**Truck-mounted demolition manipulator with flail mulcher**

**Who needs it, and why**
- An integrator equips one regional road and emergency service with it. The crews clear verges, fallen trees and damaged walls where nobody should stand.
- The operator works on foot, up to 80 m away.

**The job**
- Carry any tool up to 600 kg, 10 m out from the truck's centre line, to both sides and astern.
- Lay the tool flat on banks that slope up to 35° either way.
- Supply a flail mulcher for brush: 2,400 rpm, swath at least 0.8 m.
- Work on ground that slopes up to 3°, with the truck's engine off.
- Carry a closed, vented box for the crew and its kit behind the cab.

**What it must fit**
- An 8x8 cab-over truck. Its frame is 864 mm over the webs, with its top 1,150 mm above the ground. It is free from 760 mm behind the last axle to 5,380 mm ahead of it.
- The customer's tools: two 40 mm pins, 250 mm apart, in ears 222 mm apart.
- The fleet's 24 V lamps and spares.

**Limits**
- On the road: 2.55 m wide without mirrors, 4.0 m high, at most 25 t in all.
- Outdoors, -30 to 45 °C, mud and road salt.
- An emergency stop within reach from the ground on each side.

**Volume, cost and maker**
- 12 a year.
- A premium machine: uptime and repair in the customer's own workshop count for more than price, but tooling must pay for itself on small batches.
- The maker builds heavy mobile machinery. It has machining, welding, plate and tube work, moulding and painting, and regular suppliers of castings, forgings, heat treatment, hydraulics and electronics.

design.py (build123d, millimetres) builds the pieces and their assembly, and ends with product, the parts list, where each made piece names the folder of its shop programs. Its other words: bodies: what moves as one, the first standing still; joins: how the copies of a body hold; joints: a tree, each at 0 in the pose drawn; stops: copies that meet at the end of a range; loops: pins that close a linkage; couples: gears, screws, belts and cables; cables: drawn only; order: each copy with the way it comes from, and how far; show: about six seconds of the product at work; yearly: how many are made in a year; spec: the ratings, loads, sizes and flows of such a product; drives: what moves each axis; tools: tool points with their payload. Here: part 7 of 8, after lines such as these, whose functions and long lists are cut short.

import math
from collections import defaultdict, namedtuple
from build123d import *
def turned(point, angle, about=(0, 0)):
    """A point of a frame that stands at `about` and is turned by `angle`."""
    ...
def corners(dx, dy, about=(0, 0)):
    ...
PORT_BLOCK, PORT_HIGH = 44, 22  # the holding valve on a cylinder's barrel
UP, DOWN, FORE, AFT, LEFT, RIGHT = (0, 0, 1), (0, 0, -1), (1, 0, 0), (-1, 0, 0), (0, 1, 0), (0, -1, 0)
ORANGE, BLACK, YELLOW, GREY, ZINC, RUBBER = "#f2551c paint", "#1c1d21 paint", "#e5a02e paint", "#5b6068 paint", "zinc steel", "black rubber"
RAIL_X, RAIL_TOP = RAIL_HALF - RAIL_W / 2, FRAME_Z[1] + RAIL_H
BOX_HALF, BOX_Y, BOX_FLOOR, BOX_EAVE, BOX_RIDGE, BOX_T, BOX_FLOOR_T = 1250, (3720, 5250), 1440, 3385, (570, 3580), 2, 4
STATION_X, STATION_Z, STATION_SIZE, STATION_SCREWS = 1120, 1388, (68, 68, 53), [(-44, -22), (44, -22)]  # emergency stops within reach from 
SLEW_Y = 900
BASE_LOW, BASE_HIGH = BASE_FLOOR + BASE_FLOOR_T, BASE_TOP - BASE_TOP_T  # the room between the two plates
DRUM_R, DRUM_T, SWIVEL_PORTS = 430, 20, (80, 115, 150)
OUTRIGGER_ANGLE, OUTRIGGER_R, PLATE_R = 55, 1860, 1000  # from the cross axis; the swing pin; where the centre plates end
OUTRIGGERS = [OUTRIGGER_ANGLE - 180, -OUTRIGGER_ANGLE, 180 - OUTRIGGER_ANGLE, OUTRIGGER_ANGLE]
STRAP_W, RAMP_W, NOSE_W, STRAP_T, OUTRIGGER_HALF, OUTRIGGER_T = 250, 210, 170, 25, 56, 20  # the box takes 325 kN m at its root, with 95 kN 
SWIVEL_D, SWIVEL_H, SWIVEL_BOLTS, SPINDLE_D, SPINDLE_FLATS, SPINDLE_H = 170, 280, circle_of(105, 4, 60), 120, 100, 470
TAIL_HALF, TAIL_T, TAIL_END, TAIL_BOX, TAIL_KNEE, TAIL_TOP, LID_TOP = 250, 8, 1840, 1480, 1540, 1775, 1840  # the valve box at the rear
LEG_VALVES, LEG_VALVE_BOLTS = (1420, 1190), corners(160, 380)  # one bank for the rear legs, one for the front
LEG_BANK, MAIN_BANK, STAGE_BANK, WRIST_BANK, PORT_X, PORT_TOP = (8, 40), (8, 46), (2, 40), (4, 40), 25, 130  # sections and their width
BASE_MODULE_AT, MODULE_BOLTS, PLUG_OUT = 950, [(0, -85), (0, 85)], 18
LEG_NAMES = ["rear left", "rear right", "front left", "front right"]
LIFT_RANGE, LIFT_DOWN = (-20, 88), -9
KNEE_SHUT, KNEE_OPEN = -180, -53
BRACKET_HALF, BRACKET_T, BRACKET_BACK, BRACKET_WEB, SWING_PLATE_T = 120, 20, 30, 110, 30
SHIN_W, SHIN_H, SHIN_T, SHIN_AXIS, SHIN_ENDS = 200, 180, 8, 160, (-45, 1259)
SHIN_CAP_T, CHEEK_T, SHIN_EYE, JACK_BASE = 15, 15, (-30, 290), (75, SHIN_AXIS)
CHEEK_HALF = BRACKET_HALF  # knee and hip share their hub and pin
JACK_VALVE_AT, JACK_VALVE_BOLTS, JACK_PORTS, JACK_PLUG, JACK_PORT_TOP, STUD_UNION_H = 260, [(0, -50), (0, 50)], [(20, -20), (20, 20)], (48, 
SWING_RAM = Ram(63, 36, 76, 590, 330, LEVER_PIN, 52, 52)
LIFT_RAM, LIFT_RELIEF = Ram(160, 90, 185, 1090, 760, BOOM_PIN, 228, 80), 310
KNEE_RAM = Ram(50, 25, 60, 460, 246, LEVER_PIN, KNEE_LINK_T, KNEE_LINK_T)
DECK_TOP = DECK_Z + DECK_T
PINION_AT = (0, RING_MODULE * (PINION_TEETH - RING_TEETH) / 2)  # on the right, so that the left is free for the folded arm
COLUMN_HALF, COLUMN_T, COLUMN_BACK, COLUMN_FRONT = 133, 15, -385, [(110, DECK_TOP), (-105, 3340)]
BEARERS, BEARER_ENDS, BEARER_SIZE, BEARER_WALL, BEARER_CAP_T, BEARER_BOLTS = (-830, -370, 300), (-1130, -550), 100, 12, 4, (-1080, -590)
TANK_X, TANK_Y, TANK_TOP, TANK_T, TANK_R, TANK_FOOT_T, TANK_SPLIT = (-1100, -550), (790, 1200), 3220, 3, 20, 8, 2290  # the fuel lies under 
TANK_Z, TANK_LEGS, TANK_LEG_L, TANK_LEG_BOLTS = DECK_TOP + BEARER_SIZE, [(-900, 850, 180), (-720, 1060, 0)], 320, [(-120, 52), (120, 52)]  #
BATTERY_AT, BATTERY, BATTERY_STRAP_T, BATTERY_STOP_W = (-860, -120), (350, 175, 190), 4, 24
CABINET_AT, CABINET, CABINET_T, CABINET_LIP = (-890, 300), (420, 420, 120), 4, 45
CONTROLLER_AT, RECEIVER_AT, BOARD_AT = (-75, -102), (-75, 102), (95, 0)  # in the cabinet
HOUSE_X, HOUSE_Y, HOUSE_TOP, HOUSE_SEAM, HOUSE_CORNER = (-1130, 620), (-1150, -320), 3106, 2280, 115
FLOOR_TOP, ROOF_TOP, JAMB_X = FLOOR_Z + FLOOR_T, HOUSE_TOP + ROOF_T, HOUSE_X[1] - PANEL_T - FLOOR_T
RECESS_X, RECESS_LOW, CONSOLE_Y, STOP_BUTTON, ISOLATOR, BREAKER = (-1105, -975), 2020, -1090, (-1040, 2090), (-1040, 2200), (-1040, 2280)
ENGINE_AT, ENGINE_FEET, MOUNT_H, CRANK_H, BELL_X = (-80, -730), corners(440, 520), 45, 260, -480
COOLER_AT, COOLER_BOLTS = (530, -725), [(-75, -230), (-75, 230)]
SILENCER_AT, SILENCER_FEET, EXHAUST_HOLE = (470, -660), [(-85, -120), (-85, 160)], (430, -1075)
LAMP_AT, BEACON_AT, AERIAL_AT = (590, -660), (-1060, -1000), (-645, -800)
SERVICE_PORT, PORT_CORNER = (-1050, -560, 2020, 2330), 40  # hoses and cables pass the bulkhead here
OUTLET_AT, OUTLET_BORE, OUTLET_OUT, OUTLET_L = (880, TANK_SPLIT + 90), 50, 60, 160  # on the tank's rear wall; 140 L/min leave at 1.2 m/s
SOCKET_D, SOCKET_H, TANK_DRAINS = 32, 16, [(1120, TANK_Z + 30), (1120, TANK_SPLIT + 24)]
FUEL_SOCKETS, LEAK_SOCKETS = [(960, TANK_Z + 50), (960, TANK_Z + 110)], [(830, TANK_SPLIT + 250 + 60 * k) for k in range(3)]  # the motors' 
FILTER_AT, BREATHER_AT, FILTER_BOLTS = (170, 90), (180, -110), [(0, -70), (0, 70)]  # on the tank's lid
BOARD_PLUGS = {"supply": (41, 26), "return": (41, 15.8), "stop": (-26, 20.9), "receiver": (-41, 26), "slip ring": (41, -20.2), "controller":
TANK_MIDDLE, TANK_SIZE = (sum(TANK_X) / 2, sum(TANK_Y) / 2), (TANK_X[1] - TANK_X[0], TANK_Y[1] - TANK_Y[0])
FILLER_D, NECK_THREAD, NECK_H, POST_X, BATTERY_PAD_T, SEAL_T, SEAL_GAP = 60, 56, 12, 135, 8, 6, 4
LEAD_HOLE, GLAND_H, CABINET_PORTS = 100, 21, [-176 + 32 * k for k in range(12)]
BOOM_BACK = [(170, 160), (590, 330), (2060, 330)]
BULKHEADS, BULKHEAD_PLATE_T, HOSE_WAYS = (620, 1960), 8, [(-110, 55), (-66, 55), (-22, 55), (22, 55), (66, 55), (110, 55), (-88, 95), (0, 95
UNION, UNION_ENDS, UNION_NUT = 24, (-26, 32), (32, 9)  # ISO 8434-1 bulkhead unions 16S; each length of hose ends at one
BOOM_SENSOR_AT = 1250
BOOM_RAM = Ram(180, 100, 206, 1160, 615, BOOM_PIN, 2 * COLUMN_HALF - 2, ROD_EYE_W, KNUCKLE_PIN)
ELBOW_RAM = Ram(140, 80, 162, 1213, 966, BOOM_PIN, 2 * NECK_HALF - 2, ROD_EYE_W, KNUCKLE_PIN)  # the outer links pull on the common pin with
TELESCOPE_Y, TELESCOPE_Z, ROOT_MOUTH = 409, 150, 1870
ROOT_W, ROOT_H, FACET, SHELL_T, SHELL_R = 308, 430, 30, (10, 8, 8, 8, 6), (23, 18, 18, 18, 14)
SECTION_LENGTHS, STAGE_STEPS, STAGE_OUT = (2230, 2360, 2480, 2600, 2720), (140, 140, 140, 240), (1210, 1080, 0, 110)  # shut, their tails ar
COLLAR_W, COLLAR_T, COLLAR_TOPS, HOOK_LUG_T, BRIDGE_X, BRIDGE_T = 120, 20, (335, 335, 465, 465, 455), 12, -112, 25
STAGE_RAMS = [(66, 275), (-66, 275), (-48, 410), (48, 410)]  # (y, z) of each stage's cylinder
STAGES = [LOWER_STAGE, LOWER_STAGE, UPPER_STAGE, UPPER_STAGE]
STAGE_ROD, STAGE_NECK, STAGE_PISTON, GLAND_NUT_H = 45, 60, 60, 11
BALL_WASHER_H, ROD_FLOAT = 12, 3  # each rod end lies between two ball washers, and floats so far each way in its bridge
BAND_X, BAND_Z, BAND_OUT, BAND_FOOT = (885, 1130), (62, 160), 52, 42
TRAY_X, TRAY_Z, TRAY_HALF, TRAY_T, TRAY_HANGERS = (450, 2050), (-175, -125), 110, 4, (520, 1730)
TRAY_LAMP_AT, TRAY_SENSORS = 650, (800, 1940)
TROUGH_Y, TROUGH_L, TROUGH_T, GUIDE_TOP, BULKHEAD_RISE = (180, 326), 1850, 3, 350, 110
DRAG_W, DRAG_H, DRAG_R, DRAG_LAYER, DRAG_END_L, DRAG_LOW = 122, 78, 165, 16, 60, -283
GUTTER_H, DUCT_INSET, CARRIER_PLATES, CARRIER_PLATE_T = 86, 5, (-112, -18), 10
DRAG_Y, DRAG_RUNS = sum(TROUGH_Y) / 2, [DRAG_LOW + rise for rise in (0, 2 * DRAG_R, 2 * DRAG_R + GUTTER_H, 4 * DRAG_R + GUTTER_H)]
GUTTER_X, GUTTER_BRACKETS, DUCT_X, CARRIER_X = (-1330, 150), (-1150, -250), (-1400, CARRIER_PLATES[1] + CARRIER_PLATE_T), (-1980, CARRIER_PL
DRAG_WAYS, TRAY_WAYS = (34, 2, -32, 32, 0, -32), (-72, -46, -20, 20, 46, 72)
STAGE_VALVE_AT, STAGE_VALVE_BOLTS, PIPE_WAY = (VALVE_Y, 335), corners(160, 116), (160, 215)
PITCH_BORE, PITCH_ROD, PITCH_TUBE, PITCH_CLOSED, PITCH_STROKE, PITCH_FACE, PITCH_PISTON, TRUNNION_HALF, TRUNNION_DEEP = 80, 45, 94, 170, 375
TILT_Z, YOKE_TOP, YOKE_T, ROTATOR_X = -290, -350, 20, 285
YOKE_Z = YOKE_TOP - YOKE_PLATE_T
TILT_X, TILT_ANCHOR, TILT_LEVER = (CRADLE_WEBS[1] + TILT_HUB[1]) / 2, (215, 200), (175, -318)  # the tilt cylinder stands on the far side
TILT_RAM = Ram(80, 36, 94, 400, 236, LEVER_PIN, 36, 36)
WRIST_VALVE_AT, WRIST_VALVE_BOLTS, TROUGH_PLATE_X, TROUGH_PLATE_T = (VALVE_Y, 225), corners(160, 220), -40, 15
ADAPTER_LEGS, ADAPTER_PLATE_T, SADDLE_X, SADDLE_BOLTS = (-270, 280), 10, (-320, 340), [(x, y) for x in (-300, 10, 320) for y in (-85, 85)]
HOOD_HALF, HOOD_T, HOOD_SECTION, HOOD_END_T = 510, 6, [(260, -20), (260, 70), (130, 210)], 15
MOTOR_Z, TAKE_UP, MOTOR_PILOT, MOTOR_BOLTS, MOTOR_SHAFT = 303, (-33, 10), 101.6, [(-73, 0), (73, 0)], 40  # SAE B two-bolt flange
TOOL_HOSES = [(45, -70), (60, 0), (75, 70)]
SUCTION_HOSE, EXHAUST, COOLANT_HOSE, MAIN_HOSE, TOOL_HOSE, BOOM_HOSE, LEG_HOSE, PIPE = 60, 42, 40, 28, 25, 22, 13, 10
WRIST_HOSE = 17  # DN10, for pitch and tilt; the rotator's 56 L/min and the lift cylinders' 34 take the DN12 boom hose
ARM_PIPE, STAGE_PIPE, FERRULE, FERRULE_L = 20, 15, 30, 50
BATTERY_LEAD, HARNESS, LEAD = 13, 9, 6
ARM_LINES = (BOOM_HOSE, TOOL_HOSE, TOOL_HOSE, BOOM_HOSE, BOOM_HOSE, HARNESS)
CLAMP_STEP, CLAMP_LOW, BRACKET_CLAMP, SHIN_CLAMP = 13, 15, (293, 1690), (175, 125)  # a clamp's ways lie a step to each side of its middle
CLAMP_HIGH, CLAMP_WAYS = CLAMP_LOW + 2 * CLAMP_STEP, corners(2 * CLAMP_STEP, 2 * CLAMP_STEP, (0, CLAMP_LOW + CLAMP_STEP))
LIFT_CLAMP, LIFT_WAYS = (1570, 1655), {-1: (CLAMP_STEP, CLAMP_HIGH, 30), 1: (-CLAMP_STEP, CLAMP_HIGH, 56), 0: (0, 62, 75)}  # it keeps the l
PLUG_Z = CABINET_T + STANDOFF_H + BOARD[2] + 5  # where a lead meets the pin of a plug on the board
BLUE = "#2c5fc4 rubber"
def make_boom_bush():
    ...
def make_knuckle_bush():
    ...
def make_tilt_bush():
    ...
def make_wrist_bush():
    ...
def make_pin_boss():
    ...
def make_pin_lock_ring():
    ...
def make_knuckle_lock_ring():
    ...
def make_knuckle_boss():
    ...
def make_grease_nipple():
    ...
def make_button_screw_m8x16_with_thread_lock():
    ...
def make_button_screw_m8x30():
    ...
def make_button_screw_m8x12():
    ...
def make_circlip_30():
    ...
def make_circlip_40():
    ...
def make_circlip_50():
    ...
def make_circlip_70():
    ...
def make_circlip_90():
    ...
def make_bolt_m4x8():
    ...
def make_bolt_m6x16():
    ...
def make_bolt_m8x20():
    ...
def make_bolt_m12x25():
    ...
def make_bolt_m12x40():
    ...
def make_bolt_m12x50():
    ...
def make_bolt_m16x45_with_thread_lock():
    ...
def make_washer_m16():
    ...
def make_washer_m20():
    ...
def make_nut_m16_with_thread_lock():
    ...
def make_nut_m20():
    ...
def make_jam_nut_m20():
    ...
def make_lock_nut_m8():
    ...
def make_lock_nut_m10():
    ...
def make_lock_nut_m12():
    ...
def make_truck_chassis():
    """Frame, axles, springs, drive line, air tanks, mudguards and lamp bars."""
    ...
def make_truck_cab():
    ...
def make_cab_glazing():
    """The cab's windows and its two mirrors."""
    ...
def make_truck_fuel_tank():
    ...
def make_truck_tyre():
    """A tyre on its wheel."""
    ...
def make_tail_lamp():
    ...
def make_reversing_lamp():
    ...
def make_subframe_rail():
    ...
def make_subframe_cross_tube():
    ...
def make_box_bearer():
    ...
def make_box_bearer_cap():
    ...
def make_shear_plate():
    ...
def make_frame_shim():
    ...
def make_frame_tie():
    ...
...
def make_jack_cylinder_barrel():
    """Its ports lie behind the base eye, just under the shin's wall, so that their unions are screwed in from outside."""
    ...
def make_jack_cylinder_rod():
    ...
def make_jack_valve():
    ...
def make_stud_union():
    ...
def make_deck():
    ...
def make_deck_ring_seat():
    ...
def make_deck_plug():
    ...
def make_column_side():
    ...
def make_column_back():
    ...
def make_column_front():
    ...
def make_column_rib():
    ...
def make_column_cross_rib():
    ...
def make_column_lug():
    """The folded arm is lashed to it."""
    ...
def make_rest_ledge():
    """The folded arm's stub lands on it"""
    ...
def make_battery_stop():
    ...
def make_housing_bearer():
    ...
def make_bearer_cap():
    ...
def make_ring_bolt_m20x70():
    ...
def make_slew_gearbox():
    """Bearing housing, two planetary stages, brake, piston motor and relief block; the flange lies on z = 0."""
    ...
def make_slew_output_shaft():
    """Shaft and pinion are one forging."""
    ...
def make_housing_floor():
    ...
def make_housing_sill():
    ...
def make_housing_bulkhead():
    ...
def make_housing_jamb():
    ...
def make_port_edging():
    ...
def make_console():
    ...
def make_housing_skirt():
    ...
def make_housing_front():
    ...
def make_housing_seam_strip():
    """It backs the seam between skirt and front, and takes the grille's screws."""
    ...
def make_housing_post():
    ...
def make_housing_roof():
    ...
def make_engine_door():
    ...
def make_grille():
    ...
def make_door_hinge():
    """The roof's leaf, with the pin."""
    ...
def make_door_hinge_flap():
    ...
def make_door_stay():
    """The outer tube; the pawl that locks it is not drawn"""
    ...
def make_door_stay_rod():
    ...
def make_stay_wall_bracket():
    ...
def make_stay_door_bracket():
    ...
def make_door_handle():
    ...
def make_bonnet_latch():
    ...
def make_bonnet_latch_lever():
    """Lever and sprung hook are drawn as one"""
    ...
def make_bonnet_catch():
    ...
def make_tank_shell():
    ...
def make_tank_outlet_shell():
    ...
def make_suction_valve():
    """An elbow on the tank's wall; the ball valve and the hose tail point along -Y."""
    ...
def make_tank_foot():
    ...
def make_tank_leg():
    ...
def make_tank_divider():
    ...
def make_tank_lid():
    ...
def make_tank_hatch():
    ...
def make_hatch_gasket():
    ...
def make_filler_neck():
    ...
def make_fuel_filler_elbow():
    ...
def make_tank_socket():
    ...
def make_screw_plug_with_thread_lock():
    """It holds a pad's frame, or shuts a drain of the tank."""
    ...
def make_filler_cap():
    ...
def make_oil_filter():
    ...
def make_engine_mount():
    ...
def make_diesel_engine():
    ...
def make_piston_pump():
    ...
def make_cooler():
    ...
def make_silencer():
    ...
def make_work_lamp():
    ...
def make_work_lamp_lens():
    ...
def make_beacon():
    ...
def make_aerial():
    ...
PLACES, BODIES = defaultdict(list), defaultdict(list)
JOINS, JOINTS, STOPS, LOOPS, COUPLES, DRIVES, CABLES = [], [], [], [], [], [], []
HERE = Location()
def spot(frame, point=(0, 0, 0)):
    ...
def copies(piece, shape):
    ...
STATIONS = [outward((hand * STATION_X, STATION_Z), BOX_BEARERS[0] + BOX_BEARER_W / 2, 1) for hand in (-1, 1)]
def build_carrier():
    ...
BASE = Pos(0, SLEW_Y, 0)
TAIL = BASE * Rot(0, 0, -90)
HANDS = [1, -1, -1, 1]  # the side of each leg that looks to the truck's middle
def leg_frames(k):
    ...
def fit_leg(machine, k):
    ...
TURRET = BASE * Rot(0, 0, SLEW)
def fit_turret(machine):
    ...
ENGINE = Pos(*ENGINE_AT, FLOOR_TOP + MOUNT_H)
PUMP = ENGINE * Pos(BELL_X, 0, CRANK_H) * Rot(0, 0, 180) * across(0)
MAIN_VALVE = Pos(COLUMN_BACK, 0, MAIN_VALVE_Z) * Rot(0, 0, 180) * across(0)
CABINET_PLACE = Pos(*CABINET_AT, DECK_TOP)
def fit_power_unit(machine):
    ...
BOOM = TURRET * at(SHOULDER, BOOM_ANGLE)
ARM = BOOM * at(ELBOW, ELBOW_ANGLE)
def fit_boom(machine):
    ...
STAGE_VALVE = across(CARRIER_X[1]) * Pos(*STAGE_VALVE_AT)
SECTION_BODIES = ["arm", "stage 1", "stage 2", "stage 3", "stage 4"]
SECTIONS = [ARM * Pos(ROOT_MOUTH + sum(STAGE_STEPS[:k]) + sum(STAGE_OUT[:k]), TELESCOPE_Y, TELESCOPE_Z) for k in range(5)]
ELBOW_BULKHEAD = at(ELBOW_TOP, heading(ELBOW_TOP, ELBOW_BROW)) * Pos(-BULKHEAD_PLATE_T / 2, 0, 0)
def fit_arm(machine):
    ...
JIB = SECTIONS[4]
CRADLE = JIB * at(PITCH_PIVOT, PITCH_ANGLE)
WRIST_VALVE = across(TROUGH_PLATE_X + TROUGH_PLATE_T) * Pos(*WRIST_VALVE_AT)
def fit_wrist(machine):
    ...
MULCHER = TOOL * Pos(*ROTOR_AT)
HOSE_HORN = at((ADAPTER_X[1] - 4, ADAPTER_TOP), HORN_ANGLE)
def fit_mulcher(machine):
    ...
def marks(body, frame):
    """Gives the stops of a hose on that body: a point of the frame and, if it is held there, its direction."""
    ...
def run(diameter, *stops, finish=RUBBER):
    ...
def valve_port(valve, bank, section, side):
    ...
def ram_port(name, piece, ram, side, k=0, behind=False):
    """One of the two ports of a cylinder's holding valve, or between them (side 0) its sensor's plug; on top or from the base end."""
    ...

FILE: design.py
def lay_leg_lines(k):
    leg, hand, side = LEG_NAMES[k], HANDS[k], (-1, 1)[k % 2]
    frames = leg_frames(k)
    bracket, thigh, shin = (marks(f"{leg} {part}", frame) for part, frame in zip(("bracket", "thigh", "shin"), frames))
    tail, valve, nose = marks("carrier", TAIL), marks("carrier", PLACES["Leg valve"][k > 1]), marks("carrier", BASE * Rot(0, 0, OUTRIGGERS[k]))

    def trunk(lane, s):
        """Out of the valve box: by its side for a rear leg, through the base for a front leg."""
        if k < 2:
            return [tail(TAIL_BOX + 135 - 20 * lane, side * (TAIL_HALF - TAIL_T / 2), BASE_LOW + 148 - 12 * s, (0.25 * (lane > 3), side, 0))]
        y, z = side * (106 + 11 * s), BASE_LOW + 150 - 18 * lane
        return [tail(DRUM_R + 300, y, z, AFT), tail(-DRUM_R - 100, y, z, AFT), tail(-PLATE_R + 50, y + side * 130, z)]

    def to_knee(y, z):
        y = hand * (BRACKET_HALF + BRACKET_T + y)
        sag = [bracket(-10, y + hand * 205, 1190 + z)] if k < 2 else [bracket(-80, y + hand * 370, 1380 + z), bracket(190 - z, y + hand * 320, 1370 + z)]
        return [*sag, bracket(200 - z, y + hand * 35, 1570, UP), bracket(BRACKET_CLAMP[0], y, BRACKET_CLAMP[1] + z, FORE)]

    def climb(s):
        """Through the clamp on the outrigger, and up close behind the swing pin, outside the turret's tail swing."""
        held, out = (hand * (OUTRIGGER_HALF + OUTRIGGER_T + y) for y in LIFT_WAYS[s][1:])
        # The slack that a lowered leg takes up lies in a bow beside the outrigger of a raised one
        bow = [nose(OUTRIGGER_R - 125 + 6 * s, hand * (240 + 17 * s), 1665 - 11 * s, (1, hand / 2, 1)), nose(OUTRIGGER_R - 80 - 6 * s, hand * 140, 1800 + 17 * s, (-0.15, -hand, 0.15))]
        rise = [nose(OUTRIGGER_R - 145, out, 1790, UP)] if k < 2 else bow
        return [nose(1400, out + hand * 90, 1620), *[nose(LIFT_CLAMP[0] + x, held, LIFT_CLAMP[1] + LIFT_WAYS[s][0], FORE) for x in (-15, 15)], *rise]

    def round_knee(y, z):
        """The slack that an open knee takes up lies in a loop beside a folded one."""
        return [thigh(950, hand * y, z - 215)] if k < 2 else [thigh(950, hand * y, z - 200), thigh(1330, hand * y, z - 210, FORE), thigh(1400 - z, hand * y, -130, UP), thigh(1290, hand * y, -60 - z, AFT)]

    face = SHIN_AXIS + SHIN_H / 2
    for lane in range(4):  # swing, lift, knee and jack each get two hoses and a sensor lead
        for s in (-1, 0, 1):
            y, way = side * (lane + 0.5) * LEG_BANK[1], 1 if k < 2 else -1
            if s:
                start = [valve(s * PORT_X, y, PORT_TOP, UP), valve(s * PORT_X + way * 55, y, PORT_TOP + 58 - 9 * s * way, (way, 0, 0)), *trunk(lane, s)]
                jack = [shin(JACK_VALVE_AT - 40 - 15 * s, hand * 125, SHIN_AXIS + 85), shin(JACK_VALVE_AT - 15 * s, hand * 36, face + 30, (0, -hand, 0))]
            else:
                z = BASE_LOW + 30 + 7 * lane
                over = [tail(x, side * 222, z, FORE) for x in (LEG_VALVES[1] - 60, LEG_VALVES[0])] if k < 2 else [tail(BASE_MODULE_AT, side * 125, z + 30, AFT)]
                start = [tail(BASE_MODULE_AT + PLUG_OUT + 65, side * (9 + 7 * (k > 1)), z - 18, FORE), tail(BASE_MODULE_AT + 118 - 7 * (k > 1), side * 70, z, (0, side, 0)), *over, *trunk(4, lane / 1.5 - 1)]
                jack = [shin(JACK_PLUG[0] + 60, hand * 80, face + 75), shin(*JACK_PLUG, face + 30, DOWN), shin(*JACK_PLUG, SHIN_AXIS + JACK_PORT_TOP, DOWN)]
            rise = [thigh(120, hand * (260 - 20 * lane + 30 * (not s)), -170 + 10 * s)] * (k > 1)
            end = [
                ram_port(f"{leg} swing", "Swing", SWING_RAM, s, k),
                [*climb(s), *ram_port(f"{leg} lift", "Lift", LIFT_RAM, s if k < 2 else hand * s, k, behind=True)],
                [*to_knee(CLAMP_HIGH if s else 62, CLAMP_STEP * s or 5), *rise, thigh(380, hand * 190, 10 * s), thigh(700, hand * 190, 140 + 12 * s, FORE), *ram_port(f"{leg} knee", "Knee", KNEE_RAM, s, k)],
                [*to_knee(CLAMP_LOW if s else 62, CLAMP_STEP * s or -5), *rise, thigh(430, hand * 160, 10 * s - 90), *round_knee(237, 10 * s),
                 shin(SHIN_CLAMP[0] - CLAMP_STEP * (s or -1), hand * (CHEEK_HALF + CHEEK_T + (CLAMP_LOW if s else CLAMP_HIGH)), SHIN_CLAMP[1], UP), *jack],
            ][lane]
            run((BOOM_HOSE if lane == 1 else LEG_HOSE) if s else LEAD, *start, *end, finish=BLUE if lane > 1 and s < 0 else RUBBER)
    for x, y in JACK_PORTS:
        run(PIPE, shin(JACK_VALVE_AT - 35, y, face + 34, AFT), shin(x + 35, y, face + 58, AFT), shin(x, y, SHIN_AXIS + JACK_PORT_TOP + STUD_UNION_H, DOWN), finish=ZINC)


def from_cabinet(port, source=None):
    """From the controller's plug, or from a plug of the board, out through one of the cabinet's glands."""
    box, wall = marks("turret", TURRET * CABINET_PLACE), CABINET[0] / 2
    out = [box(x, CABINET_PORTS[port], CABINET[2] / 2, FORE) for x in (wall - 6, wall + GLAND_H + 4)]
    if source:
        x, y = turned(BOARD_PLUGS[source], 0, BOARD_AT)
        return [box(x, y, PLUG_Z, UP), box(x, y + 45, 92 - y / 2, LEFT), *out]
    return [box(CONTROLLER_AT[0] + 65 + PLUG_OUT, CONTROLLER_AT[1] + 5.5 * (port - 3), CABINET_T + 16 + 12 * (port % 2), FORE), *out]


def from_tank(k):
    """From a leak oil socket down the tank's wall and along the deck's rear edge, under the folded arm."""
    deck, (y, z), low = marks("turret", TURRET), LEAK_SOCKETS[k], DECK_TOP + 42 + 20 * k
    return [deck(TANK_X[0] - SOCKET_H, y, z, AFT), *[deck(-1180 - 20 * k, y, height, DOWN) for height in (z - 80 - 20 * k, low + 160)],
            *[deck(-1213, along, low, RIGHT) for along in (650, 400)], deck(-1170, 80, 2130 + 25 * k), deck(-880, -90, 2270 + 25 * k)]


def lay_turret_lines():
    deck, tail, engine = marks("turret", TURRET), marks("carrier", TAIL), marks("turret", TURRET * ENGINE)
    valve, pump, box = (marks("turret", TURRET * frame) for frame in (MAIN_VALVE, PUMP, CABINET_PLACE))
    port = lambda x, z, way: deck(SERVICE_PORT[0] + x, HOUSE_Y[1], SERVICE_PORT[2] + z, way)
    end, cooler, filter_at = MAIN_BANK[0] * MAIN_BANK[1] / 2 + 10, (COOLER_AT[0] - 45, COOLER_AT[1] + 245), turned(FILTER_AT, 0, TANK_MIDDLE)
    # Oil: tank, pump, main valve, cooler, return filter; the load signal goes back to the pump. The cases of pump and slew motor drain straight to the tank.
    outlet = marks("turret", PLACES["Suction valve"][0])
    run(SUCTION_HOSE, outlet(0, -OUTLET_L, OUTLET_OUT, RIGHT), deck(-1165, 500, DECK_TOP + 35, RIGHT), deck(-1120, 90, 2030), port(250, 190, RIGHT), pump(-68, 0, 200, FORE))
    run(PIPE, valve(-25, -end, 60, RIGHT), deck(-560, 35, 2140, AFT), deck(-760, -120, 2085), port(170, 110, RIGHT), deck(-860, -560, 2330), pump(-35, 100, 220, FORE))
    run(LEG_HOSE, *from_tank(0), port(370, 225, RIGHT), pump(-68, 50, 70, FORE))
    run(LEG_HOSE, *from_tank(1), port(455, 245, RIGHT), deck(-400, -385, 2220, FORE), deck(PINION_AT[0] - 70, PINION_AT[1], DECK_TOP + 420, FORE))
    run(MAIN_HOSE, pump(0, 0, 270, UP), deck(-970, -580, 2200, LEFT), port(80, 150, LEFT), deck(-800, -100, 2080), deck(-570, -25, 2100, FORE), valve(25, -end, 60, LEFT))
    run(MAIN_HOSE, valve(25, end, 60, LEFT), deck(-535, -110, 2735, (-1, -1, 0)), deck(-620, -195, 2600, DOWN), deck(-635, -195, 2430, DOWN), port(410, 285, RIGHT), deck(-450, -400, 2340, FORE), deck(280, -390, 2340), deck(*cooler, 2340, FORE))
    run(MAIN_HOSE, deck(*cooler, 2800, AFT), deck(-600, -450, 2560), deck(-900, -440, 2400), port(90, 270, LEFT), deck(-1190, 30, 2030), deck(-1213, 400, DECK_TOP + 16, LEFT), deck(-1213, 650, DECK_TOP + 16, LEFT),
        *[deck(-1213, 865, z, UP) for z in (DECK_TOP + 230, TANK_TOP - 100)], deck(filter_at[0] - 55, filter_at[1], TANK_TOP + 36, FORE))
    for k, (y, z) in enumerate(FUEL_SOCKETS):  # fuel, there and back
        x = 14 * k - 7
        run(PIPE, deck(TANK_X[0] - SOCKET_H, y, z, AFT), deck(TANK_X[0] - 55, y - 50, z - 25, RIGHT), *[deck(-1118, along, DECK_TOP + 20 + x, RIGHT) for along in (650, 180)], deck(x - 1090, -40, 2000), deck(x - 930, -150, 2075), port(330 + x, 130, RIGHT),
            deck(x - 600, x - 470, 2400), engine(-340, 120 + x, 480, FORE))
    face = COOLER_AT[0] - 45 - ENGINE_AT[0]
    run(COOLANT_HOSE, engine(220, -60, 690, UP), engine(400, -130, 925, FORE), engine(face, -130, 935, FORE))
    run(COOLANT_HOSE, engine(face, -200, 390, AFT), engine(330, -110, 320, AFT))
    run(EXHAUST, engine(150, -190, 570, RIGHT), deck(150, -1060, 2560), deck(330, -1080, 2700), deck(*EXHAUST_HOLE, HOUSE_TOP - 35, (0, 0.1, 1)), deck(SILENCER_AT[0], SILENCER_AT[1] - 300, ROOF_TOP + 95, LEFT), finish="blackened steel")
    for s in (-1, 1):
        run(BOOM_HOSE, valve_port(valve, MAIN_BANK, 0, s), deck(-640, 15 * (1 - s), 2080, DOWN), deck(COLUMN_BACK, -18 * s, DECK_TOP + 100, FORE), deck(-SPINDLE_FLATS / 2, -18 * s, DECK_TOP + 70, FORE))
        run(BOOM_HOSE, tail(SWIVEL_D / 2 + 20, 0, BASE_LOW + SWIVEL_PORTS[s > 0], FORE), tail(LEG_VALVES[1] - 50, 12 * s, BASE_LOW + 99, FORE))
        run(BOOM_HOSE, tail(LEG_VALVES[1] + 50, 12 * s, BASE_LOW + 99, FORE), tail(LEG_VALVES[0] - 50, 12 * s, BASE_LOW + 99, FORE))
        run(BOOM_HOSE, valve_port(valve, MAIN_BANK, 1, s), deck(-600 - 15 * s, -110, 2290, RIGHT), *[deck(x, -13 * s - 190, 2268, FORE) for x in (-400, -120)], deck(-20 * s, PINION_AT[1] + 75, DECK_TOP + 480, RIGHT))
        run(BOOM_HOSE, valve_port(valve, MAIN_BANK, 2, s), deck(-590 - 15 * s, -100, 2360, RIGHT), deck(-400, -210 - 13 * s, 2380, FORE), deck(380, -200 - 13 * s, 2260 + 15 * s), deck(540, -90, 2190 + 15 * s, LEFT), *ram_port("shoulder", "Boom", BOOM_RAM, s))
        truck, station = marks("carrier", HERE), spot(STATIONS[s > 0], (0, 0, 28))
        run(HARNESS, truck(station[0] - s * STATION_SIZE[0] / 2, *station[1:], (-s, 0, 0)), truck(s * RAIL_X, station[1], RAIL_TOP + 12, (-s, 0, 0)), *[truck(s * 50, y, RAIL_TOP - 25, RIGHT) for y in (BOX_Y[0], SLEW_Y - 180)],
            tail(290, s * 50, BASE_LOW + 50, UP), tail(SWIVEL_D / 2 + 20, s * 9, BASE_LOW + SWIVEL_PORTS[2], AFT))
    run(HARNESS, tail(SWIVEL_D / 2 + 20, 0, BASE_LOW + SWIVEL_PORTS[2], FORE), tail(BASE_MODULE_AT - 65, 0, BASE_LOW + 25, FORE))
    for start, x in ((BASE_MODULE_AT + 65 + PLUG_OUT, LEG_VALVES[1]), (LEG_VALVES[1] + 50, LEG_VALVES[0])):
        run(HARNESS, tail(start, 0, BASE_LOW + 31, FORE), tail(x - 50, 0, BASE_LOW + 31, FORE))

    post = lambda sx, sy, way: deck(BATTERY_AT[0] + sx * POST_X, BATTERY_AT[1] + sy * BATTERY[1] / 2, DECK_TOP + BATTERY[2] + 18, way)
    switch = lambda point, way: deck(point[0], CONSOLE_Y + 50, point[1], way)
    run(BATTERY_LEAD, post(1, -1, UP), deck(BATTERY_AT[0] + POST_X, BATTERY_AT[1], 2060, LEFT), post(1, 1, DOWN), finish="red rubber")
    run(BATTERY_LEAD, marks("turret", PLACES["Battery fuse"][0])(0, -20, 32, RIGHT), port(55, 60, RIGHT), switch(ISOLATOR, RIGHT), finish="red rubber")
    run(LEAD, switch(ISOLATOR, LEFT), deck(ISOLATOR[0], CONSOLE_Y + 95, (ISOLATOR[1] + BREAKER[1]) / 2, UP), switch(BREAKER, RIGHT), finish="red rubber")
    run(LEAD, *from_cabinet(11, "return"), deck(-590, 380, 1925), deck(-640, 200, 1960), deck(-760, 60, 2080), deck(-950, -10, 2090), post(-1, 1, DOWN))
    run(BATTERY_LEAD, engine(-335, 235, 215, AFT), deck(-490, -450, 2040, DOWN), deck(BEARERS[1], BEARER_BOLTS[1] + 9, FLOOR_TOP + 8, (1, -1, -0.3)))  # the frame's earth strap
    run(BATTERY_LEAD, switch(ISOLATOR, LEFT), deck(-900, -880, 2070), deck(-700, -520, 2070), engine(-335, 235, 250, FORE), finish="red rubber")
    run(BATTERY_LEAD, post(-1, 1, UP), deck(-1015, -150, 2110), port(30, 90, RIGHT), deck(-850, -480, 2010), engine(-335, 235, 215, FORE))
    spindle = lambda y: [deck(COLUMN_BACK, y, DECK_TOP + 170, FORE), deck(-40, y, BASE_LOW + SPINDLE_H + 50, FORE)]
    run(HARNESS, switch(STOP_BUTTON, LEFT), deck(-790, -700, 2040), port(462, 62, LEFT), deck(-530, -110, 2010), *spindle(-12))  # the stop loop goes on to the two stations
    for hole, source, point in ((7, "slip ring", None), (8, "supply", BREAKER), (9, "stop", STOP_BUTTON)):
        way = [deck(-575, 300, 1800 + 12 * hole, RIGHT), port(380 + 8 * hole, 12 * hole - 60, RIGHT), deck(-800, -700, 1990 + 4 * hole), switch(point, RIGHT)] if point else [deck(-560, 150, 1950), *spindle(0)]
        run(HARNESS, *from_cabinet(hole, source), *way)
    run(HARNESS, *from_cabinet(0), deck(-590, 30, 1880, RIGHT), port(465, 90, RIGHT), deck(-640, -560, 2300), pump(-35, 100, 150, FORE))
    run(HARNESS, pump(0, 130, 200, LEFT), deck(-640, -730, 2450), engine(-320, 0, 560, FORE))
    run(HARNESS, *from_cabinet(1), deck(-500, 190, 2050, UP), valve(-105, -end + 33, 70, FORE))
    run(HARNESS, *from_cabinet(2), deck(-560, 300, DECK_TOP + 20, LEFT), deck(-700, 600, DECK_TOP + 10, AFT), deck(-1020, 740, DECK_TOP + 80), *[deck(-1115, 795, z, UP) for z in (TANK_Z + 200, TANK_TOP)],
        deck(filter_at[0] - 60, filter_at[1] - 55, TANK_TOP + 125), deck(*filter_at, TANK_TOP + 60, DOWN))
    aerial = [box(RECEIVER_AT[0] + 55 + PLUG_OUT, RECEIVER_AT[1] + 12, 40, FORE), *from_cabinet(10)[1:]]
    for k, (start, (x, y), foot) in enumerate(((from_cabinet(3), LAMP_AT, 20), (from_cabinet(4), BEACON_AT, 58), (aerial, AERIAL_AT, 16))):
        run(LEAD, *start, deck(-610 + 12 * k, 120, 1930, RIGHT), port(360 + 12 * k, 40, RIGHT), deck(-700 + 12 * k, -370, 2400, UP), deck((x - 700) / 2, -400 - 10 * k, HOUSE_TOP - 120),
            *[deck(x, y + LEAD_HOLE, z, UP) for z in (HOUSE_TOP - 10, ROOF_TOP + GLAND_H)], deck(x, y + LEAD_HOLE - 22, ROOF_TOP + GLAND_H + 22, RIGHT), deck(x, y + foot, ROOF_TOP + (6, 30, 14)[k], (0, -1, -0.8)))
    for name, (x, y), long in (("receiver", RECEIVER_AT, 55), ("controller", CONTROLLER_AT, 65)):
        plug = turned(BOARD_PLUGS[name], 0, BOARD_AT)
        run(HARNESS, box(*plug, PLUG_Z, UP), box(plug[0], 0.55 * y, 75), box(x + long + PLUG_OUT, 0.85 * y, 38, AFT))


def stage_port(k, side, way=FORE, end=-1):
    """A port, or the sensor's plug, in an end of the block on the barrel that section k carries."""
    y, z = STAGE_RAMS[k]
    return marks(SECTION_BODIES[k], SECTIONS[k])(BRIDGE_X + STAGES[k].port + 30 * end, y + 14 * side, z + STAGES[k].tube / 2 + PORT_HIGH / 2 + 1, way)


def drag_chain(k, y, lift=0):
    """The way through the first or second drag chain. Its bend travels half as far as its moving end, as the stage between its ends does when both stages run together."""
    fixed, moving = (marks(SECTION_BODIES[n], SECTIONS[n]) for n in (2 * k, 2 * k + 2))
    start, end = ((GUTTER_X[1], DUCT_X[0]), (CARRIER_PLATES[0], TROUGH_PLATE_X - TROUGH_L))[k]
    bend = marks(SECTION_BODIES[2 * k + 1], SECTIONS[2 * k] * Pos(start - DRAG_END_L - 20 - STAGES[2 * k].stroke + sum(STAGE_OUT[2 * k:2 * k + 2]) / 2, 0, 0))
    y, low, high = DRAG_Y + y, DRAG_RUNS[2 * k] + lift, DRAG_RUNS[2 * k + 1] - lift
    return [fixed(start, y, low, AFT), fixed(start - DRAG_END_L, y, low, AFT), bend(0, y, low, AFT), bend(lift - DRAG_R, y, (low + high) / 2, UP), bend(0, y, high, FORE),
            moving(end, y, high, FORE), moving(end + DRAG_END_L, y, high, FORE)]

def lay_telescope_line(lane, start):
    """From the tray to the wrist: pipes along the root and in the carrier, hoses in the two drag chains."""
    root, second, jib = (marks(SECTION_BODIES[k], SECTIONS[k]) for k in (0, 2, 4))
    size, way, y, lift = ARM_LINES[lane], DRAG_WAYS[lane], DRAG_Y + DRAG_WAYS[lane], DRAG_LAYER if lane > 2 else -DRAG_LAYER
    pipe = lambda *stops: run(size, *stops) if size == HARNESS else run(ARM_PIPE, *stops, finish=ZINC)
    first, other = drag_chain(0, way, lift), drag_chain(1, way, lift)
    pipe(start, root(TRAY_X[1] - ROOT_MOUTH + 40, TRAY_WAYS[lane], TRAY_Z[0] + 32 - TELESCOPE_Z, FORE), root(440 - 24 * lane, DRAG_Y / 2, DRAG_LOW + lift, LEFT), first[0])
    run(size, *first)
    duct, gutter, front = second(CARRIER_X[1], y, DRAG_RUNS[1] - lift, FORE), second(CARRIER_X[1], y, DRAG_RUNS[2] + lift, AFT), jib(TROUGH_PLATE_X + TROUGH_PLATE_T, y, DRAG_RUNS[3] - lift, FORE)
    if lane > 2:  # feed, return and harness pass through the valve on stage 2, and end at the wrist's
        valve, wrist, low = marks("stage 2", SECTIONS[2] * STAGE_VALVE), marks("stage 4", JIB * WRIST_VALVE), -STAGE_BANK[0] * STAGE_BANK[1] / 2 - 10
        pipe(first[-1], duct, second(CARRIER_X[1] + 90, y, DRAG_RUNS[2], UP), valve(way, low, 90, LEFT))
        pipe(valve(way, low, 50, RIGHT), second(CARRIER_X[1] + 50, y, DRAG_RUNS[2] + lift + 50, DOWN), gutter, other[0])
        run(size, *other, front)
        pipe(front, wrist(way, WRIST_BANK[0] * WRIST_BANK[1] / 2 + 10, 85, RIGHT))
        return
    horn, mulcher, ty = marks("tool", MULCHER * HOSE_HORN), marks("tool", MULCHER), 35 * lane - 25
    coupling = jib(340 + 110 * lane, 155 + 30 * lane, 372 - 22 * lane, (1, -0.2, -0.15 * lane - 0.1))
    pipe(first[-1], duct, second(CARRIER_X[1] + GUTTER_H / 2 + 5, y, sum(DRAG_RUNS[1:3]) / 2, UP), gutter, other[0])
    run(size, *other, front, coupling)
    # The three jumper hoses are cut 2800 long, for the ends of the wrist's ranges
    run(MAIN_HOSE if lane else size, coupling, marks("cradle", JIB)(900 + 90 * lane, 20, 20 * lane + 20), horn(*TOOL_HOSES[lane], 5, (-0.7, 0, -1)), mulcher(ADAPTER_LEGS[1] + 10, ty, MOTOR_Z, AFT), mulcher(180 - HOOD_HALF, ty, MOTOR_Z, AFT),
        finish=BLUE if lane == 2 else RUBBER)


def lay_boom_lines():
    deck, boom, arm, valve = marks("turret", TURRET), marks("boom", BOOM), marks("arm", ARM), marks("turret", TURRET * MAIN_VALVE)
    elbow, root, back, side = marks("arm", ARM * ELBOW_BULKHEAD), marks("arm", SECTIONS[0]), BOOM_BACK[1][1], TELESCOPE_Y - ROOT_W / 2 - BAND_OUT / 2
    # The tool motor's drain and its two lines, feed and return of the valves on stage 2 and the wrist, two lines to the first stage's cylinder, and the valves' harness.
    starts = [from_tank(2), *[[valve_port(valve, MAIN_BANK, section, s)] for section in (7, 6, 5) for s in (1, -1)], [*from_cabinet(5), deck(-580, 185, 2000, UP)]]
    for k, (y, z) in enumerate(HOSE_WAYS):
        plates = [*[marks("boom", BOOM * Pos(x, y, back + z)) for x in BULKHEADS], marks("arm", ARM * ELBOW_BULKHEAD * Pos(-BULKHEAD_PLATE_T / 2, y, BULKHEAD_RISE + z))]
        loft = max(k, 4)  # each loop is long enough for the folded elbow
        bow = [boom(2130, y, 490, UP), boom(2000, y, 600, AFT), boom(1900, y, 680, UP), boom(1985, y, 755, FORE), boom(2320, y, 530)] if k < 2 else [
            boom(2220, y, 470 + z), boom(2320, y, 640 + 25 * loft), boom(2440, y, 690 + 25 * loft), boom(2510, y, 590 + 15 * loft), boom(2490, y, 410 + z)]
        lane, size = min(k, 5), ARM_LINES[k - 2 * (k > 4)]
        x = BAND_X[1] - 30 - 32 * lane
        end = [arm(800, 90 + 30 * k, 470), root(-30 * k - 760, STAGE_RAMS[1][0], STAGE_RAMS[1][1] + 68), root(-700, STAGE_RAMS[0][0] + 24 * k - 132, STAGE_RAMS[0][1] + 62, FORE), stage_port(0, 2 * k - 11)] if k in (5, 6) else [
            arm(x - 280, 70 + y / 2, 440), *[arm(x, side, height, DOWN) for height in BAND_Z[::-1]], arm(x + 70, side + 70, -75), arm(x + 350, TELESCOPE_Y + TRAY_WAYS[lane], TRAY_Z[0] + 32, FORE)]
        lengths = [[*starts[k], deck(-620 - 26 * ((k + 1) // 2), y, 2800, UP), deck(-790 - z, y, 3750, UP), boom(60, y, 560 + z + 8 * k)], [], bow, end]
        if size == HARNESS:
            run(size, *[stop for way, plate in zip(lengths, plates) for stop in (*way, plate(-10, 0, 0, FORE), plate(18, 0, 0, FORE))], *end)
        else:
            for before, behind, plate in zip(lengths, lengths[1:], plates):
                stops = [plate(along, 0, 0, FORE) for along in (UNION_ENDS[0] - FERRULE_L, *UNION_ENDS, UNION_ENDS[1] + FERRULE_L)]
                before.append(stops[0])
                behind.insert(0, stops[3])
                run(FERRULE, *stops[:2], finish=ZINC)
                run(FERRULE, *stops[2:], finish=ZINC)
            for way in lengths:
                run(size, *way)
        if k not in (5, 6):
            lay_telescope_line(lane, end[-1])
    for s in (-1, 1):
        run(BOOM_HOSE, valve_port(valve, MAIN_BANK, 3, s), deck(-750, -25 * s, 2750, UP), deck(-620, -12 * s, 3450), boom(-130, -12 * s, 190), boom(220, -12 * s, 125), *ram_port("elbow", "Elbow", ELBOW_RAM, -s, behind=True))
    under = TRAY_Z[0] - 18
    # One five-core lead (24 V, earth, CAN and the arm lamp) is looped through a T-plug on each angle sensor.
    plug = lambda way: arm(TRAY_SENSORS[0], TELESCOPE_Y + 30 + PLUG_OUT, under, way)
    run(LEAD, *from_cabinet(6), deck(-560, 200, 2000, UP), deck(-620, 160, 2800), deck(-820, 140, 3750, UP), boom(60, 165, 600), boom(BULKHEADS[0], 158, back + 20, FORE),
        boom(BOOM_SENSOR_AT + 60, 120, back + 16, FORE), boom(BOOM_SENSOR_AT + 115, 65, back + 16, RIGHT), boom(BOOM_SENSOR_AT + 30 + PLUG_OUT, 0, back + 16, AFT))
    for x, way in ((BAND_X[0] + 20, [boom(BOOM_SENSOR_AT + 30 + PLUG_OUT, 0, back + 16, FORE), boom(BULKHEADS[1], 158, back + 30, FORE), boom(2330, 150, 600), elbow(0, 100, 60, FORE), arm(760, 190, 380)]),
                   (BAND_X[0] + 30, [stage_port(0, 0, AFT), root(-700, STAGE_RAMS[0][0], STAGE_RAMS[0][1] + 80, AFT), root(-860, STAGE_RAMS[1][0], STAGE_RAMS[1][1] + 68), arm(BAND_X[0] + 50, side + 20, 400)])):
        run(LEAD, *way, *[arm(x, side, height, DOWN) for height in BAND_Z[::-1]], arm(x, side + 20, under), arm(x - 10, TELESCOPE_Y + 70, under - 35, LEFT), arm(TRAY_SENSORS[0] + 50, TELESCOPE_Y + 130, under - 20, AFT), plug(RIGHT))
    run(LEAD, plug((0.4, 1, 0)), arm(TRAY_SENSORS[0] + 80, TELESCOPE_Y + 100, under, FORE), arm(TRAY_SENSORS[1] - 80, TELESCOPE_Y + 100, under, FORE), arm(TRAY_SENSORS[1], TELESCOPE_Y + 28 + PLUG_OUT, under, RIGHT))
    run(LEAD, plug((-0.4, 1, 0)), arm(TRAY_SENSORS[0] - 70, TELESCOPE_Y + 120, under - 30, AFT), arm(TRAY_LAMP_AT, TELESCOPE_Y + 65, TRAY_Z[0] - 82, RIGHT))


def lay_wrist_lines():
    jib, wrist, cradle, yoke = marks("stage 4", JIB), marks("stage 4", JIB * WRIST_VALVE), marks("cradle", CRADLE), marks("yoke", CRADLE)
    second, valve, gap = marks("stage 2", SECTIONS[2]), marks("stage 2", SECTIONS[2] * STAGE_VALVE), PIPE_WAY[0]
    for s in (-1, 0, 1):  # two hoses or pipes, and between them the sensor's lead
        hose, motor_hose, pipe = (WRIST_HOSE, BOOM_HOSE, STAGE_PIPE) if s else (LEAD, LEAD, LEAD)
        port = lambda bank, size, section: valve_port(bank, size, section, s) if s else bank(0, (section - (size[0] - 1) / 2) * size[1], PORT_TOP - 20, UP)
        run(hose, port(wrist, WRIST_BANK, 0), jib(195 + 18 * s, 125, 95, RIGHT), marks("pitch barrel", PLACES["Pitch cylinder barrel"][0])(PITCH_FACE, -12 * s, 36, AFT))
        # The slack that the tool takes up as it pitches down lies in loops on the far side, flat enough to pass the tank
        tilt_loop = [jib(245, 210 + 20 * s, 70, DOWN), jib(400, 305 + 30 * s, -110, (1, 0.4, 0)), cradle(TILT_X - 50, 360, 5 - 20 * s, (1, 0, 1))]
        rotator_loop = [jib(300 - 10 * s, 335 + 20 * s, 175 + 20 * s, (1, 0, -0.4)), jib(535 + 25 * s, 230 + 25 * s, 280, (0, -1, 0.3)), cradle(420 - 10 * s, 15 * s - 50, 215 - 25 * s, (1, -0.2, -1))]
        run(hose, port(wrist, WRIST_BANK, 1), *tilt_loop, *ram_port("tilt", "Tilt", TILT_RAM, s))
        sleeve = [cradle(x, 27 * s, z, (0.5, 0, -1)) for x, z in ((480, -35), (580, -235))]
        run(motor_hose, port(wrist, WRIST_BANK, 2), *rotator_loop, sleeve[0])
        run(motor_hose + 8, *sleeve, finish="#e8b52a plastic")
        run(motor_hose, sleeve[1], cradle(590, -80, -305 - 18 * s, (-0.4, -1, 0)), yoke(400, -200 - 12 * s, -270 - 15 * s), yoke(ROTATOR_X - 20 * s, -220, YOKE_Z + 20, DOWN), yoke(ROTATOR_X - 20 * s, -138, YOKE_Z - 45, LEFT))
        collar = BRIDGE_X - BALL_WASHER_H - 8
        y, z = STAGE_RAMS[3]
        run(pipe, port(wrist, WRIST_BANK, 3), jib(140 + 16 * s, gap + 15, 350, UP), *[jib(x, gap - 4, z + 17 * s, AFT) for x in (40, BRIDGE_X + 25)],
            *[jib(collar, across_y, z + 17 * s, RIGHT) for across_y in (gap - 45, y + STAGE_NECK / 2 - 4)], finish=BLACK)
        y, z = STAGE_RAMS[1]
        run(pipe, port(valve, STAGE_BANK, 0), second(175 - 17 * s, gap + 35, 265, DOWN), *[second(x, gap, PIPE_WAY[1] + 17 * s, AFT) for x in (90, BRIDGE_X + 5)],
            second(collar, gap - 30, PIPE_WAY[1] + 17 * s, RIGHT), second(collar, y + STAGE_NECK / 2 - 4, z + 17 * s, RIGHT), finish=BLACK)
        y, z = STAGE_RAMS[2]
        run(pipe, port(valve, STAGE_BANK, 1), second(175 + 17 * s, gap + 25, 375, RIGHT), second(90 + 17 * s, gap - 8, 440, UP), second(-50, y + 135 + 17 * s, z + 90, (-1, -1, 0)), stage_port(2, s, AFT, 1), finish=BLACK)
    for k in (0, 1):
        for y, lift in corners(DRAG_W - 11, DRAG_H - 16):
            run(11, *drag_chain(k, y, lift)[1:-1], finish="blackened steel")


def lay_lines():
    for k in range(len(LEG_NAMES)):
        lay_leg_lines(k)
    lay_turret_lines()
    lay_boom_lines()
    lay_wrist_lines()


MACHINE = build_carrier()
for number in range(len(LEG_NAMES)):
    fit_leg(MACHINE, number)
for fit in (fit_turret, fit_boom, fit_power_unit, fit_arm, fit_wrist, fit_mulcher):
    fit(MACHINE)
lay_lines()

AT_REST = {d["joint"]: 0 for d in DRIVES}
SWUNG_OUT = {f"{leg} swing": 60 for leg in LEG_NAMES[2:]}
PLANTED = SWUNG_OUT | {f"{leg} {axis}": value for leg in LEG_NAMES[2:] for axis, value in (("lift", -LIFT_RANGE[1]), ("knee", KNEE_OPEN - KNEE_SHUT), ("jack", 428), ("foot", -69))}
SHOW = [
    (0.6, SWUNG_OUT),
    (1.3, PLANTED),
    (1.3, PLANTED | {"slew": 25, "shoulder": 22, "elbow": -30, "telescope 3": 750, "telescope 4": 750, "tool pitch": -3, "wrist rotation": 60, "rotor": 720}),
    (1.1, PLANTED | {"slew": 35, "shoulder": 5, "elbow": -22, "telescope 3": 750, "telescope 4": 750, "tool pitch": 6, "wrist tilt": 15, "wrist rotation": 15, "rotor": 1440}),
    (1.6, PLANTED | {"slew": -20, "shoulder": 5, "elbow": -27, "telescope 1": -300, "telescope 2": -300, "tool pitch": 11, "wrist tilt": -15, "wrist rotation": 15, "rotor": 2160}),
    (1.1, PLANTED | {"rotor": 2880}),
]


if __name__ == "__main__":
    assembly = Compound(children=[
        *copies("Boom bush", make_boom_bush()),  # Boom bush
        *copies("Knuckle bush", make_knuckle_bush()),  # Knuckle bush
        *copies("Tilt bush", make_tilt_bush()),  # Tilt bush
        *copies("Wrist bush", make_wrist_bush()),  # Wrist bush
        *copies("Pin boss", make_pin_boss()),  # Pin boss
        *copies("Pin lock ring", make_pin_lock_ring()),  # Pin lock ring
        *copies("Knuckle lock ring", make_knuckle_lock_ring()),  # Knuckle lock ring
        *copies("Knuckle boss", make_knuckle_boss()),  # Knuckle boss
        *copies("Grease nipple", make_grease_nipple()),  # Grease nipple
        *copies("Button screw M8x16 with thread lock", make_button_screw_m8x16_with_thread_lock()),  # Button screw M8x16 with thread lock
        *copies("Button screw M8x30", make_button_screw_m8x30()),  # Button screw M8x30
        *copies("Button screw M8x12", make_button_screw_m8x12()),  # Button screw M8x12
        *copies("Circlip 30", make_circlip_30()),  # Circlip 30
        *copies("Circlip 40", make_circlip_40()),  # Circlip 40
        *copies("Circlip 50", make_circlip_50()),  # Circlip 50
        *copies("Circlip 70", make_circlip_70()),  # Circlip 70
        *copies("Circlip 90", make_circlip_90()),  # Circlip 90
        *copies("Bolt M4x8", make_bolt_m4x8()),  # Bolt M4x8
        *copies("Bolt M6x16", make_bolt_m6x16()),  # Bolt M6x16
        *copies("Bolt M8x20", make_bolt_m8x20()),  # Bolt M8x20
        *copies("Bolt M12x25", make_bolt_m12x25()),  # Bolt M12x25
        *copies("Bolt M12x40", make_bolt_m12x40()),  # Bolt M12x40
        *copies("Bolt M12x50", make_bolt_m12x50()),  # Bolt M12x50
        *copies("Bolt M16x45 with thread lock", make_bolt_m16x45_with_thread_lock()),  # Bolt M16x45 with thread lock
        *copies("Washer M16", make_washer_m16()),  # Washer M16
        *copies("Washer M20", make_washer_m20()),  # Washer M20
        *copies("Nut M16 with thread lock", make_nut_m16_with_thread_lock()),  # Nut M16 with thread lock
        *copies("Nut M20", make_nut_m20()),  # Nut M20
        *copies("Jam nut M20", make_jam_nut_m20()),  # Jam nut M20
        *copies("Lock nut M8", make_lock_nut_m8()),  # Lock nut M8
        *copies("Lock nut M10", make_lock_nut_m10()),  # Lock nut M10
        *copies("Lock nut M12", make_lock_nut_m12()),  # Lock nut M12
        *copies("Truck chassis", make_truck_chassis()),  # Truck chassis
        *copies("Truck cab", make_truck_cab()),  # Truck cab
        *copies("Cab glazing", make_cab_glazing()),  # Cab glazing
        *copies("Truck fuel tank", make_truck_fuel_tank()),  # Truck fuel tank
        *copies("Truck tyre", make_truck_tyre()),  # Truck tyre
        *copies("Tail lamp", make_tail_lamp()),  # Tail lamp
        *copies("Reversing lamp", make_reversing_lamp()),  # Reversing lamp
        *copies("Subframe rail", make_subframe_rail()),  # Subframe rail
        *copies("Subframe cross tube", make_subframe_cross_tube()),  # Subframe cross tube
        *copies("Box bearer", make_box_bearer()),  # Box bearer
        *copies("Box bearer cap", make_box_bearer_cap()),  # Box bearer cap
        *copies("Shear plate", make_shear_plate()),  # Shear plate
        *copies("Frame shim", make_frame_shim()),  # Frame shim
        *copies("Frame tie", make_frame_tie()),  # Frame tie
        *copies("Wear plate", make_wear_plate()),  # Wear plate
        *copies("Shear block", make_shear_block()),  # Shear block
        *copies("Tie block", make_tie_block()),  # Tie block
        *copies("Stop station", make_stop_station()),  # Stop station
        *copies("Box floor", make_box_floor()),  # Box floor
        *copies("Box end panel", make_box_end_panel()),  # Box end panel
        *copies("Box side panel", make_box_side_panel()),  # Box side panel
        *copies("Box corner post", make_box_corner_post()),  # Box corner post
        *copies("Box side trim", make_box_side_trim()),  # Box side trim
        *copies("Box seam strip", make_box_seam_strip()),  # Box seam strip
        *copies("Box end trim", make_box_end_trim()),  # Box end trim
        *copies("Box gable trim", make_box_gable_trim()),  # Box gable trim
        *copies("Box roof", make_box_roof()),  # Box roof
        *copies("Box door", make_box_door()),  # Box door
        *copies("Box door frame", make_box_door_frame()),  # Box door frame
        *copies("Box door hinge", make_box_door_hinge()),  # Box door hinge
        *copies("Box hinge strap", make_box_hinge_strap()),  # Box hinge strap
        *copies("Box door latch", make_box_door_latch()),  # Box door latch
        *copies("Box latch handle", make_box_latch_handle()),  # Box latch handle
        *copies("Box inside handle", make_box_inside_handle()),  # Box inside handle
        *copies("Box latch keeper", make_box_latch_keeper()),  # Box latch keeper
        *copies("Roof vent", make_roof_vent()),  # Roof vent
        *copies("Window frame", make_window_frame()),  # Window frame
        *copies("Window pane", make_window_pane()),  # Window pane
        *copies("Base floor", make_base_floor()),  # Base floor
        *copies("Base top", make_base_top()),  # Base top
        *copies("Base ring seat", make_base_ring_seat()),  # Base ring seat
        *copies("Base wall", make_base_wall()),  # Base wall
        *copies("Tie sleeve", make_tie_sleeve()),  # Tie sleeve
        *copies("Outrigger web", make_outrigger_web()),  # Outrigger web
        *copies("Outrigger sole", make_outrigger_sole()),  # Outrigger sole
        *copies("Outrigger strap", make_outrigger_strap()),  # Outrigger strap
        *copies("Swing hub", make_swing_hub()),  # Swing hub
        *copies("Anchor lug", make_anchor_lug()),  # Anchor lug
        *copies("Tail side", make_tail_side()),  # Tail side
        *copies("Tail pan", make_tail_pan()),  # Tail pan
        *copies("Tail lid", make_tail_lid()),  # Tail lid
        *copies("Boom rest", make_boom_rest()),  # Boom rest
        *copies("Leg valve", make_leg_valve()),  # Leg valve
        *copies("Slew ring inner", make_slew_ring_inner()),  # Slew ring inner
        *copies("Slew ring outer", make_slew_ring_outer()),  # Slew ring outer
        *copies("Ring bolt M20x110", make_ring_bolt_m20x110()),  # Ring bolt M20x110
        *copies("Swivel body", make_swivel_body()),  # Swivel body
        *copies("Swivel spindle", make_swivel_spindle()),  # Swivel spindle
        *copies("Tie rod", make_tie_rod()),  # Tie rod
        *copies("Bracket side", make_bracket_side()),  # Bracket side
        *copies("Bracket ledge", make_bracket_ledge()),  # Bracket ledge
        *copies("Bracket web", make_bracket_web()),  # Bracket web
        *copies("Swing plate", make_swing_plate()),  # Swing plate
        *copies("Swing lever", make_swing_lever()),  # Swing lever
        *copies("Thigh half", make_thigh_half()),  # Thigh half
        *copies("Knee plate", make_knee_plate()),  # Knee plate
        *copies("Knee stop", make_knee_stop()),  # Knee stop
        *copies("Leg hub", make_leg_hub()),  # Leg hub
        *copies("Ear boss", make_ear_boss()),  # Ear boss
        *copies("Rocker stud", make_rocker_stud()),  # Rocker stud
        *copies("Cylinder stud", make_cylinder_stud()),  # Cylinder stud
        *copies("Knee rocker", make_knee_rocker()),  # Knee rocker
        *copies("Spacer sleeve", make_spacer_sleeve()),  # Spacer sleeve
        *copies("Knee link", make_knee_link()),  # Knee link
        *copies("Shin tube", make_shin_tube()),  # Shin tube
        *copies("Shin cheek", make_shin_cheek()),  # Shin cheek
        *copies("Shin packer", make_shin_packer()),  # Shin packer
        *copies("Shin cap", make_shin_cap()),  # Shin cap
        *copies("Shin mouth", make_shin_mouth()),  # Shin mouth
        *copies("Shin head sleeve", make_shin_head_sleeve()),  # Shin head sleeve
        *copies("Mouth doubler", make_mouth_doubler()),  # Mouth doubler
        *copies("Jack liner", make_jack_liner()),  # Jack liner
        *copies("Jack liner shim", make_jack_liner_shim()),  # Jack liner shim
        *copies("Liner retainer", make_liner_retainer()),  # Liner retainer
        *copies("Jack tube", make_jack_tube()),  # Jack tube
        *copies("Jack guide", make_jack_guide()),  # Jack guide
        *copies("Jack pad key", make_jack_pad_key()),  # Jack pad key
        *copies("Jack pad", make_jack_pad()),  # Jack pad
        *copies("Jack pad shim", make_jack_pad_shim()),  # Jack pad shim
        *copies("Jack lug", make_jack_lug()),  # Jack lug
        *copies("Foot boss", make_foot_boss()),  # Foot boss
        *copies("Foot plate", make_foot_plate()),  # Foot plate
        *copies("Foot rib", make_foot_rib()),  # Foot rib
        *copies("Rear leg cover", make_rear_leg_cover()),  # Rear leg cover
        *copies("Front leg cover", make_front_leg_cover()),  # Front leg cover
        *copies("Leg pin", make_leg_pin()),  # Leg pin
        *copies("Clevis pin", make_clevis_pin()),  # Clevis pin
        *copies("Rocker pin", make_rocker_pin()),  # Rocker pin
        *copies("Shin head pin", make_shin_head_pin()),  # Shin head pin
        *copies("Jack pin", make_jack_pin()),  # Jack pin
        *copies("Foot pin", make_foot_pin()),  # Foot pin
        *copies("Swing cylinder barrel", make_swing_cylinder_barrel()),  # Swing cylinder barrel
        *copies("Swing cylinder rod", make_swing_cylinder_rod()),  # Swing cylinder rod
        *copies("Lift cylinder barrel", make_lift_cylinder_barrel()),  # Lift cylinder barrel
        *copies("Lift cylinder rod", make_lift_cylinder_rod()),  # Lift cylinder rod
        *copies("Knee cylinder barrel", make_knee_cylinder_barrel()),  # Knee cylinder barrel
        *copies("Knee cylinder rod", make_knee_cylinder_rod()),  # Knee cylinder rod
        *copies("Jack cylinder barrel", make_jack_cylinder_barrel()),  # Jack cylinder barrel
        *copies("Jack cylinder rod", make_jack_cylinder_rod()),  # Jack cylinder rod
        *copies("Jack valve", make_jack_valve()),  # Jack valve
        *copies("Stud union", make_stud_union()),  # Stud union
        *copies("Deck", make_deck()),  # Deck
        *copies("Deck ring seat", make_deck_ring_seat()),  # Deck ring seat
        *copies("Deck plug", make_deck_plug()),  # Deck plug
        *copies("Column side", make_column_side()),  # Column side
        *copies("Column back", make_column_back()),  # Column back
        *copies("Column front", make_column_front()),  # Column front
        *copies("Column rib", make_column_rib()),  # Column rib
        *copies("Column cross rib", make_column_cross_rib()),  # Column cross rib
        *copies("Column lug", make_column_lug()),  # Column lug
        *copies("Rest ledge", make_rest_ledge()),  # Rest ledge
        *copies("Battery stop", make_battery_stop()),  # Battery stop
        *copies("Housing bearer", make_housing_bearer()),  # Housing bearer
        *copies("Bearer cap", make_bearer_cap()),  # Bearer cap
        *copies("Ring bolt M20x70", make_ring_bolt_m20x70()),  # Ring bolt M20x70
        *copies("Slew gearbox", make_slew_gearbox()),  # Slew gearbox
        *copies("Slew output shaft", make_slew_output_shaft()),  # Slew output shaft
        *copies("Housing floor", make_housing_floor()),  # Housing floor
        *copies("Housing sill", make_housing_sill()),  # Housing sill
        *copies("Housing bulkhead", make_housing_bulkhead()),  # Housing bulkhead
        *copies("Housing jamb", make_housing_jamb()),  # Housing jamb
        *copies("Port edging", make_port_edging()),  # Port edging
        *copies("Console", make_console()),  # Console
        *copies("Housing skirt", make_housing_skirt()),  # Housing skirt
        *copies("Housing front", make_housing_front()),  # Housing front
        *copies("Housing seam strip", make_housing_seam_strip()),  # Housing seam strip
        *copies("Housing post", make_housing_post()),  # Housing post
        *copies("Housing roof", make_housing_roof()),  # Housing roof
        *copies("Engine door", make_engine_door()),  # Engine door
        *copies("Grille", make_grille()),  # Grille
        *copies("Door hinge", make_door_hinge()),  # Door hinge
        *copies("Door hinge flap", make_door_hinge_flap()),  # Door hinge flap
        *copies("Door stay", make_door_stay()),  # Door stay
        *copies("Door stay rod", make_door_stay_rod()),  # Door stay rod
        *copies("Stay wall bracket", make_stay_wall_bracket()),  # Stay wall bracket
        *copies("Stay door bracket", make_stay_door_bracket()),  # Stay door bracket
        *copies("Door handle", make_door_handle()),  # Door handle
        *copies("Bonnet latch", make_bonnet_latch()),  # Bonnet latch
        *copies("Bonnet latch lever", make_bonnet_latch_lever()),  # Bonnet latch lever
        *copies("Bonnet catch", make_bonnet_catch()),  # Bonnet catch
        *copies("Tank shell", make_tank_shell()),  # Tank shell
        *copies("Tank outlet shell", make_tank_outlet_shell()),  # Tank outlet shell
        *copies("Suction valve", make_suction_valve()),  # Suction valve
        *copies("Tank foot", make_tank_foot()),  # Tank foot

        *copies("Tank leg", make_tank_leg()),  # Tank leg
        *copies("Tank divider", make_tank_divider()),  # Tank divider
        *copies("Tank lid", make_tank_lid()),  # Tank lid
        *copies("Tank hatch", make_tank_hatch()),  # Tank hatch
        *copies("Hatch gasket", make_hatch_gasket()),  # Hatch gasket
        *copies("Filler neck", make_filler_neck()),  # Filler neck
        *copies("Fuel filler elbow", make_fuel_filler_elbow()),  # Fuel filler elbow
        *copies("Tank socket", make_tank_socket()),  # Tank socket
        *copies("Screw plug with thread lock", make_screw_plug_with_thread_lock()),  # Screw plug with thread lock
        *copies("Filler cap", make_filler_cap()),  # Filler cap
        *copies("Oil filter", make_oil_filter()),  # Oil filter
        *copies("Engine mount", make_engine_mount()),  # Engine mount
        *copies("Diesel engine", make_diesel_engine()),  # Diesel engine
        *copies("Piston pump", make_piston_pump()),  # Piston pump
        *copies("Cooler", make_cooler()),  # Cooler
        *copies("Silencer", make_silencer()),  # Silencer
        *copies("Work lamp", make_work_lamp()),  # Work lamp
        *copies("Work lamp lens", make_work_lamp_lens()),  # Work lamp lens
        *copies("Beacon", make_beacon()),  # Beacon
        *copies("Aerial", make_aerial()),  # Aerial
